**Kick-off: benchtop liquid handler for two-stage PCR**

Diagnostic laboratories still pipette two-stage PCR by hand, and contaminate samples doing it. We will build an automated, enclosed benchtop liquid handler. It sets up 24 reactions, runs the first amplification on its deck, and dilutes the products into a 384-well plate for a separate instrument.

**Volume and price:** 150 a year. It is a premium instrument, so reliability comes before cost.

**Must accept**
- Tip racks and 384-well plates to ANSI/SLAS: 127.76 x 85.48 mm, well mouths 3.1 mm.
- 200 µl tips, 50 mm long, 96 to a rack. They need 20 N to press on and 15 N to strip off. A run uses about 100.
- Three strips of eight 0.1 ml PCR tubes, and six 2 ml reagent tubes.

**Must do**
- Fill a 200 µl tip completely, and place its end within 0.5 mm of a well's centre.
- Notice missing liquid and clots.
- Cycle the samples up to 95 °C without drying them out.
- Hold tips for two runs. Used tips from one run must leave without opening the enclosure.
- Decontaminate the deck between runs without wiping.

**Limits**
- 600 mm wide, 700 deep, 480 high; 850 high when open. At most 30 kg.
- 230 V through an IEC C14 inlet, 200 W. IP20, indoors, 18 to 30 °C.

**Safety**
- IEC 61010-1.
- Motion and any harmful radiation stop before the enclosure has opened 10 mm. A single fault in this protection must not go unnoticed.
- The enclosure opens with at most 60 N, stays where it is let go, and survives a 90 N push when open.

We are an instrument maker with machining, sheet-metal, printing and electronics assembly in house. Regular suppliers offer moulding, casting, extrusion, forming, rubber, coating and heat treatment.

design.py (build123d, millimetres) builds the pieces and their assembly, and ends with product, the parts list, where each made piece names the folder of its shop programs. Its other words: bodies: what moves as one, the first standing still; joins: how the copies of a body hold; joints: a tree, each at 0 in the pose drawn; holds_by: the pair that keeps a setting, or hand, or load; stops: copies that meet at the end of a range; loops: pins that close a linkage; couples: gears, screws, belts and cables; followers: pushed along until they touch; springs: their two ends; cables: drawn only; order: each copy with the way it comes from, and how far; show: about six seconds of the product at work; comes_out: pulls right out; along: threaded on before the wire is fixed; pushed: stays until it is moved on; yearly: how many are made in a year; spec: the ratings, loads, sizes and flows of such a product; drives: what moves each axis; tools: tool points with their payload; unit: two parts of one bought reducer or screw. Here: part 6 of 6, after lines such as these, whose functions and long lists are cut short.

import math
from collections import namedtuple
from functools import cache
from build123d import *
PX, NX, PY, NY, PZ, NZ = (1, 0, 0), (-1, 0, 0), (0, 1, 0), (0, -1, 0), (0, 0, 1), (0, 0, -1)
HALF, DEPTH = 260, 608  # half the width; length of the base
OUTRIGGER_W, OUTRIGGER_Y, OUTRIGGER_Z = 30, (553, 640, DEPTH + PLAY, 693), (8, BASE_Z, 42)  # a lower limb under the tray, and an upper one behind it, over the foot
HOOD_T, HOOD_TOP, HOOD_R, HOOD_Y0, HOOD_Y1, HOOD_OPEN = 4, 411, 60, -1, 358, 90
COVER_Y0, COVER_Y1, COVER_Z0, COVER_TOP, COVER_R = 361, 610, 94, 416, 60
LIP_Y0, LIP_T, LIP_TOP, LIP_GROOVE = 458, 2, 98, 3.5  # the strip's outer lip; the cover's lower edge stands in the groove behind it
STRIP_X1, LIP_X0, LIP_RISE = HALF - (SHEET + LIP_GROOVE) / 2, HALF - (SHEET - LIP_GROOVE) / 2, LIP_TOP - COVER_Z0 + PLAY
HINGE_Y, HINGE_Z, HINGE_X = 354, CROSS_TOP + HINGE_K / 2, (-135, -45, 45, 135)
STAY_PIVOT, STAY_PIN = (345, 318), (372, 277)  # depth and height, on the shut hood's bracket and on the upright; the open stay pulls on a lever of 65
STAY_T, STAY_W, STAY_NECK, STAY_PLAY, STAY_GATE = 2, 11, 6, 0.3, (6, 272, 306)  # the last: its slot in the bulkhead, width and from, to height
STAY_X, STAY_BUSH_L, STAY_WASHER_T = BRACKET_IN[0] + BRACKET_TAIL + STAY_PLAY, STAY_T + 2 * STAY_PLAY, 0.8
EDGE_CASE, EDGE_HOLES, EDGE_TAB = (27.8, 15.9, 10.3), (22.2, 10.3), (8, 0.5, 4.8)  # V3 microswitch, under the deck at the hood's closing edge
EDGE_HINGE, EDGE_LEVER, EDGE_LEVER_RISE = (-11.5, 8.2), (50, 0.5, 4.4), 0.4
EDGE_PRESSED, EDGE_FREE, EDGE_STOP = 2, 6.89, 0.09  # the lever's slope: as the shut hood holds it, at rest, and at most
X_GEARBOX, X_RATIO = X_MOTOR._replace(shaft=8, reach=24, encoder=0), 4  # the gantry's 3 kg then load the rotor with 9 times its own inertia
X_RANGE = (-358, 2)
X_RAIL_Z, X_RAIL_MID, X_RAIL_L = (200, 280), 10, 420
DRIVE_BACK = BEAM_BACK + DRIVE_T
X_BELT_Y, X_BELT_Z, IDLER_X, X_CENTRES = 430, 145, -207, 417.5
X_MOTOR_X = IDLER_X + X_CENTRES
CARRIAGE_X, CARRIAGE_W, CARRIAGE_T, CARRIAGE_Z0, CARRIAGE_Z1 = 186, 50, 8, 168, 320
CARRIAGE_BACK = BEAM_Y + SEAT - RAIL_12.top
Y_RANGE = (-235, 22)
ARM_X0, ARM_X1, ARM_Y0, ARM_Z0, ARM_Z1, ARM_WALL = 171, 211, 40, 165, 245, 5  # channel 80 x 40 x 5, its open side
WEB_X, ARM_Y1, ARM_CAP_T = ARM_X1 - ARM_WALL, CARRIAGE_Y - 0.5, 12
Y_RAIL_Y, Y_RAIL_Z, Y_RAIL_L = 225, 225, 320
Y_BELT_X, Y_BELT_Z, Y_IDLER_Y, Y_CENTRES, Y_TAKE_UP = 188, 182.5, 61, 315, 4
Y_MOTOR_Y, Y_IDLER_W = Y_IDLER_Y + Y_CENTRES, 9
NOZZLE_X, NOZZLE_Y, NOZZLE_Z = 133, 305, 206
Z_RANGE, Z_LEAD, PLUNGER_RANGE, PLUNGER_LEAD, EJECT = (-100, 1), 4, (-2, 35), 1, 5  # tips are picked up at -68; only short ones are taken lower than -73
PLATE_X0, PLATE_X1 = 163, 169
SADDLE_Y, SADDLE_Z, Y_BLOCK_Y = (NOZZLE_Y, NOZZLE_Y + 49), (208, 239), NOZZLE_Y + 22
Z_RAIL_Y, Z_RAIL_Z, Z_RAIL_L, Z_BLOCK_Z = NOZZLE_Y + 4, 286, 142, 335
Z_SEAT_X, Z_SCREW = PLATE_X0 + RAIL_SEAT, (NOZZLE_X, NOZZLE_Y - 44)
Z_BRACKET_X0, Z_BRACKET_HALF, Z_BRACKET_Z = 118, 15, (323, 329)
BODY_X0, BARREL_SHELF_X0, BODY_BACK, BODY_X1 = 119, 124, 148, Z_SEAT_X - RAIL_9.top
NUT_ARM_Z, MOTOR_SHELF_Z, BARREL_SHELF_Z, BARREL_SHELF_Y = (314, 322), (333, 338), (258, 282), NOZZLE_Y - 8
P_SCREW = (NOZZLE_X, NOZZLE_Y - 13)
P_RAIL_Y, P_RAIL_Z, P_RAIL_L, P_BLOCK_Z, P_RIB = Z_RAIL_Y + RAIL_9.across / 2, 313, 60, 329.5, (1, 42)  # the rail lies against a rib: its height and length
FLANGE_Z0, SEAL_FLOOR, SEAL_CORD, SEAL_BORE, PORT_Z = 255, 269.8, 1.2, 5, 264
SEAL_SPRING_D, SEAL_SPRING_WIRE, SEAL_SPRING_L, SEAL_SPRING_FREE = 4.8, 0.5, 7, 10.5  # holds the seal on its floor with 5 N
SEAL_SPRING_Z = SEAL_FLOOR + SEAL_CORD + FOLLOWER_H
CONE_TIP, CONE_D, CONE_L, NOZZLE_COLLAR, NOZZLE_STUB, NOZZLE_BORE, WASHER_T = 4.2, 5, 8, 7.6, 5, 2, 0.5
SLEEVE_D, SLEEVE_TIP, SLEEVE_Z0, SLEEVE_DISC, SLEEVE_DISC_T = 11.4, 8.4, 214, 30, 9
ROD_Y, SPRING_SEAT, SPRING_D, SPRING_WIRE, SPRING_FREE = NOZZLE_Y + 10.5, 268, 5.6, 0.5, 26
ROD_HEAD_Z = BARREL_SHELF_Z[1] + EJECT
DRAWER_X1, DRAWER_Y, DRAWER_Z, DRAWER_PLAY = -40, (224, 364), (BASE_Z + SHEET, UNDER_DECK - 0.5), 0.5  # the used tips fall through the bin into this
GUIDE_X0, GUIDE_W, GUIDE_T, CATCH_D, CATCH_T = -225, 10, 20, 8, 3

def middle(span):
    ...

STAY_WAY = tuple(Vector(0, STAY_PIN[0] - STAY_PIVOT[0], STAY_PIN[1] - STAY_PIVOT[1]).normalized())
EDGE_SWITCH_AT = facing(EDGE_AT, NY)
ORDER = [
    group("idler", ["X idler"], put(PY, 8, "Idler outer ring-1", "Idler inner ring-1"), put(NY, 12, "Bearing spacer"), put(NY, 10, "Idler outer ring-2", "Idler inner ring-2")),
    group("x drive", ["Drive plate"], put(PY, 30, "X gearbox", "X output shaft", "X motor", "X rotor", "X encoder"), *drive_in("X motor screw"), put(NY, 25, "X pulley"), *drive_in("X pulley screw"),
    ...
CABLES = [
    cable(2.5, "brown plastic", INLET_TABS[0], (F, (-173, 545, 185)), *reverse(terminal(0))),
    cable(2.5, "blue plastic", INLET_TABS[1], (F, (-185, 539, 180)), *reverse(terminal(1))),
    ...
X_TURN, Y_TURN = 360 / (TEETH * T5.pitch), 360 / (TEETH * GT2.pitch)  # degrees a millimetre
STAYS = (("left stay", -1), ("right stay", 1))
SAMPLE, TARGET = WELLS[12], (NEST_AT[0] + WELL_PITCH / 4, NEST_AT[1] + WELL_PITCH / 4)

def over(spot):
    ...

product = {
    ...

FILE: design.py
    "joints": [
        {"name": "x", "type": "slide", "on": "frame", "moves": "arm", "at": [CARRIAGE_X, CARRIAGE_BACK + 6, X_RAIL_Z[0]], "axis": PX, "range": X_RANGE},
        {"name": "y", "type": "slide", "on": "arm", "moves": "head", "at": [WEB_X - 6, Y_BLOCK_Y, Y_RAIL_Z], "axis": PY, "range": Y_RANGE},
        {"name": "z", "type": "slide", "on": "head", "moves": "pipette", "at": [PLATE_X0 - 5, Z_RAIL_Y, Z_BLOCK_Z], "axis": PZ, "range": Z_RANGE},
        {"name": "plunger", "type": "slide", "on": "pipette", "moves": "plunger", "at": [BODY_BACK - 4, P_RAIL_Y, P_BLOCK_Z], "axis": NZ, "range": PLUNGER_RANGE},
        {"name": "ejector", "type": "slide", "on": "pipette", "moves": "ejector", "at": [NOZZLE_X, NOZZLE_Y, FLANGE_Z0 - 10], "axis": NZ, "range": [0, EJECT]},
        {"name": "tip", "type": "slide", "on": "pipette", "moves": "tip", "at": [NOZZLE_X, NOZZLE_Y, NOZZLE_Z], "axis": NZ, "range": [0, 10], "comes_out": True, "holds_by": ["Tip-1", "Nozzle-1"]},
        {"name": "x pulley", "type": "hinge", "on": "frame", "moves": "x pulley", "at": [X_MOTOR_X, DRIVE_BACK, X_BELT_Z], "axis": PY},
        {"name": "x motor", "type": "hinge", "on": "frame", "moves": "x rotor", "at": [X_MOTOR_X, DRIVE_BACK + X_GEARBOX.length, X_BELT_Z], "axis": PY},
        {"name": "x idler", "type": "hinge", "on": "frame", "moves": "x idler", "at": [IDLER_X, X_BELT_Y, X_BELT_Z], "axis": PY},
        {"name": "y motor", "type": "hinge", "on": "arm", "moves": "y rotor", "at": [Y_BELT_X, Y_MOTOR_Y, ARM_Z0], "axis": NZ},
        {"name": "y idler", "type": "hinge", "on": "arm", "moves": "y idler", "at": [Y_BELT_X, Y_IDLER_Y, Y_BELT_Z], "axis": NZ},
        {"name": "z motor", "type": "hinge", "on": "head", "moves": "z screw", "at": [*Z_SCREW, Z_BRACKET_Z[1]], "axis": NZ},
        {"name": "plunger motor", "type": "hinge", "on": "pipette", "moves": "plunger screw", "at": [*P_SCREW, MOTOR_SHELF_Z[1]], "axis": PZ},
        # The four hinges rub with 10 N m: 1.4 times the hood's greatest moment on the way up, and 3 times its moment when open.
        {"name": "hood", "type": "hinge", "on": "frame", "moves": "hood", "at": [0, HINGE_Y, HINGE_Z], "axis": NX, "range": [0, HOOD_OPEN], "holds_by": ["Moving leaf-1", "Fixed leaf-1"]},
        *[{"name": name, "type": "hinge", "on": "hood", "moves": name, "at": [s * (STAY_X + STAY_T / 2), *STAY_PIVOT], "axis": PX} for name, s in STAYS],
        {"name": "edge switch", "type": "hinge", "on": "frame", "moves": "edge lever", "at": list((EDGE_SWITCH_AT * Pos(*EDGE_HINGE, EDGE_CASE[2] / 2)).position), "axis": NY,
         "range": [EDGE_STOP - EDGE_PRESSED, EDGE_FREE - EDGE_PRESSED]},
        {"name": "drawer", "type": "slide", "on": "frame", "moves": "drawer", "at": [GUIDE_X0, middle(DRAWER_Y), DRAWER_Z[0]], "axis": NX, "range": [0, DRAWER_X1 + HALF], "comes_out": True},
    ],
    "loops": [{"between": [name, "frame"], "type": "slot", "at": [s * (STAY_X + STAY_T / 2), *STAY_PIN], "axis": PX, "along": STAY_WAY} for name, s in STAYS],
    "stops": [
        {"joint": "x", "at": X_RANGE[0], "between": ["X carriage-1", "X stop-1"]}, {"joint": "x", "at": X_RANGE[1], "between": ["X carriage-1", "X stop-2"]},
        {"joint": "y", "at": Y_RANGE[0], "between": ["Y carriage-1", "Y buffer-1"]}, {"joint": "y", "at": Y_RANGE[1], "between": ["Y carriage-1", "Y buffer-2"]},
        {"joint": "z", "at": Z_RANGE[0], "between": ["Z block-1", "Z stop screw-1"]}, {"joint": "z", "at": Z_RANGE[1], "between": ["Pipette body-1", "Z bracket-1"]},
        {"joint": "plunger", "at": PLUNGER_RANGE[0], "between": ["Crosshead-1", "Pipette body-1"]}, {"joint": "plunger", "at": PLUNGER_RANGE[1], "between": ["Crosshead-1", "Gland-1"]},
        {"joint": "ejector", "at": 0, "between": ["Ejector sleeve-1", "Barrel-1"]}, {"joint": "ejector", "at": EJECT, "between": ["Ejector rod-1", "Pipette body-1"]},
        {"joint": "hood", "at": 0, "between": ["Hood shell-1", "Base tray-1"]}, *[{"joint": "hood", "at": HOOD_OPEN, "between": [f"Stay-{k}", f"Stay pin bush-{k}"]} for k in (1, 2)],
        {"joint": "drawer", "at": 0, "between": ["Waste drawer-1", "Drawer guide-1"]},
    ],
    "couples": [
        {"follows": "x pulley", "drive": "x", "ratio": X_TURN, "between": ["X pulley-1", "X jaw-1"], "belt": "X belt-1"},
        {"follows": "x motor", "drive": "x pulley", "ratio": X_RATIO, "between": ["X rotor-1", "X output shaft-1"], "unit": True},
        {"follows": "x idler", "drive": "x pulley", "between": ["X idler-1", "X pulley-1"], "belt": "X belt-1"},
        {"follows": "y motor", "drive": "y", "ratio": Y_TURN, "between": ["Y pulley-1", "Y jaw-1"], "belt": "Y belt-1"},
        {"follows": "y idler", "drive": "y motor", "between": ["Y idler-1", "Y pulley-1"], "belt": "Y belt-1"},
        {"follows": "z motor", "drive": "z", "ratio": 360 / Z_LEAD, "between": ["Z lead screw-1", "Z nut-1"], "unit": True},
        {"follows": "plunger motor", "drive": "plunger", "ratio": 360 / PLUNGER_LEAD, "between": ["Plunger lead screw-1", "Plunger nut-1"], "unit": True},
    ],
    "followers": [{"joint": "ejector", "between": ["Ejector rod-1", "Crosshead-1"], "toward": -1}, {"joint": "tip", "between": ["Tip-1", "Ejector sleeve-1"], "pushed": True},
                  {"joint": "edge switch", "between": ["Edge switch lever-1", "Striker-1"], "toward": 1}],
    "springs": [{"copy": "Ejector spring-1", "from": ["pipette", [NOZZLE_X, ROD_Y, SPRING_SEAT]], "to": ["ejector", [NOZZLE_X, ROD_Y, ROD_HEAD_Z]]},
                {"copy": "Seal spring-1", "from": ["pipette", [NOZZLE_X, NOZZLE_Y, SEAL_SPRING_Z]], "to": ["pipette", [NOZZLE_X, NOZZLE_Y, SEAL_SPRING_Z + SEAL_SPRING_L]]}],
    # Rated: half the motor's holding torque through gearbox, pulley or screw; peak: all of it. The gearbox is taken at 90 %, the screws at 55 and 27 % efficiency.
    "drives": [
        {"joint": "x", "by": ["X motor-1", "X rotor-1"], "rated": 47, "peak": 95, "speed": 400},
        {"joint": "y", "by": ["Y motor-1", "Y rotor-1"], "rated": 14, "peak": 28, "speed": 300},
        {"joint": "z", "by": ["Z motor-1", "Z lead screw-1"], "rated": 21, "peak": 43, "speed": 100},
        {"joint": "plunger", "by": ["Plunger motor-1", "Plunger lead screw-1"], "rated": 42, "peak": 85, "speed": 21},
    ],
    "tools": [{"on": "Nozzle-1", "at": [NOZZLE_X, NOZZLE_Y, NOZZLE_Z], "payload_kg": 0.002}],
    "cables": CABLES,
    "order": ORDER,
    "show": [
        {"move": {**over(SAMPLE), "plunger": 20}, "seconds": 1.4}, {"move": {"z": -67}, "seconds": 0.7}, {"move": {"plunger": 0}, "seconds": 1}, {"move": {"z": 0}, "seconds": 0.7},
        {"move": over(TARGET), "seconds": 0.6}, {"move": {"z": -70}, "seconds": 0.7}, {"move": {"plunger": 20}, "seconds": 1}, {"move": {"z": 0}, "seconds": 0.7},
        {"move": {"x": 0, "y": 0, "plunger": 0}, "seconds": 1}, {"move": {"hood": HOOD_OPEN}, "seconds": 1.2},
    ],
    "spec": {"grams": 27500, "size": [2 * (LIP_X0 + LIP_T), OUTRIGGER_Y[3] - HOOD_Y0 + HOOD_T, COVER_TOP], "volts": 230, "watts": 200, "ip": 20, "hot": {"Cycler block-1": 95},
             "loads": [{"on": "Nozzle-1", "newtons": 20, "way": PZ, "at": [NOZZLE_X, NOZZLE_Y, NOZZLE_Z]}, {"on": "Ejector sleeve-1", "newtons": 15, "way": PZ, "at": [NOZZLE_X, NOZZLE_Y, SLEEVE_Z0]}],  # a tip is pressed on, and stripped off
             "flows": [{"of": "air", "bar": 0.1, "in": [NOZZLE_X, NOZZLE_Y, PORT_Z], "out": [NOZZLE_X, NOZZLE_Y, NOZZLE_Z + 1], "bore": NOZZLE_BORE}]},
}
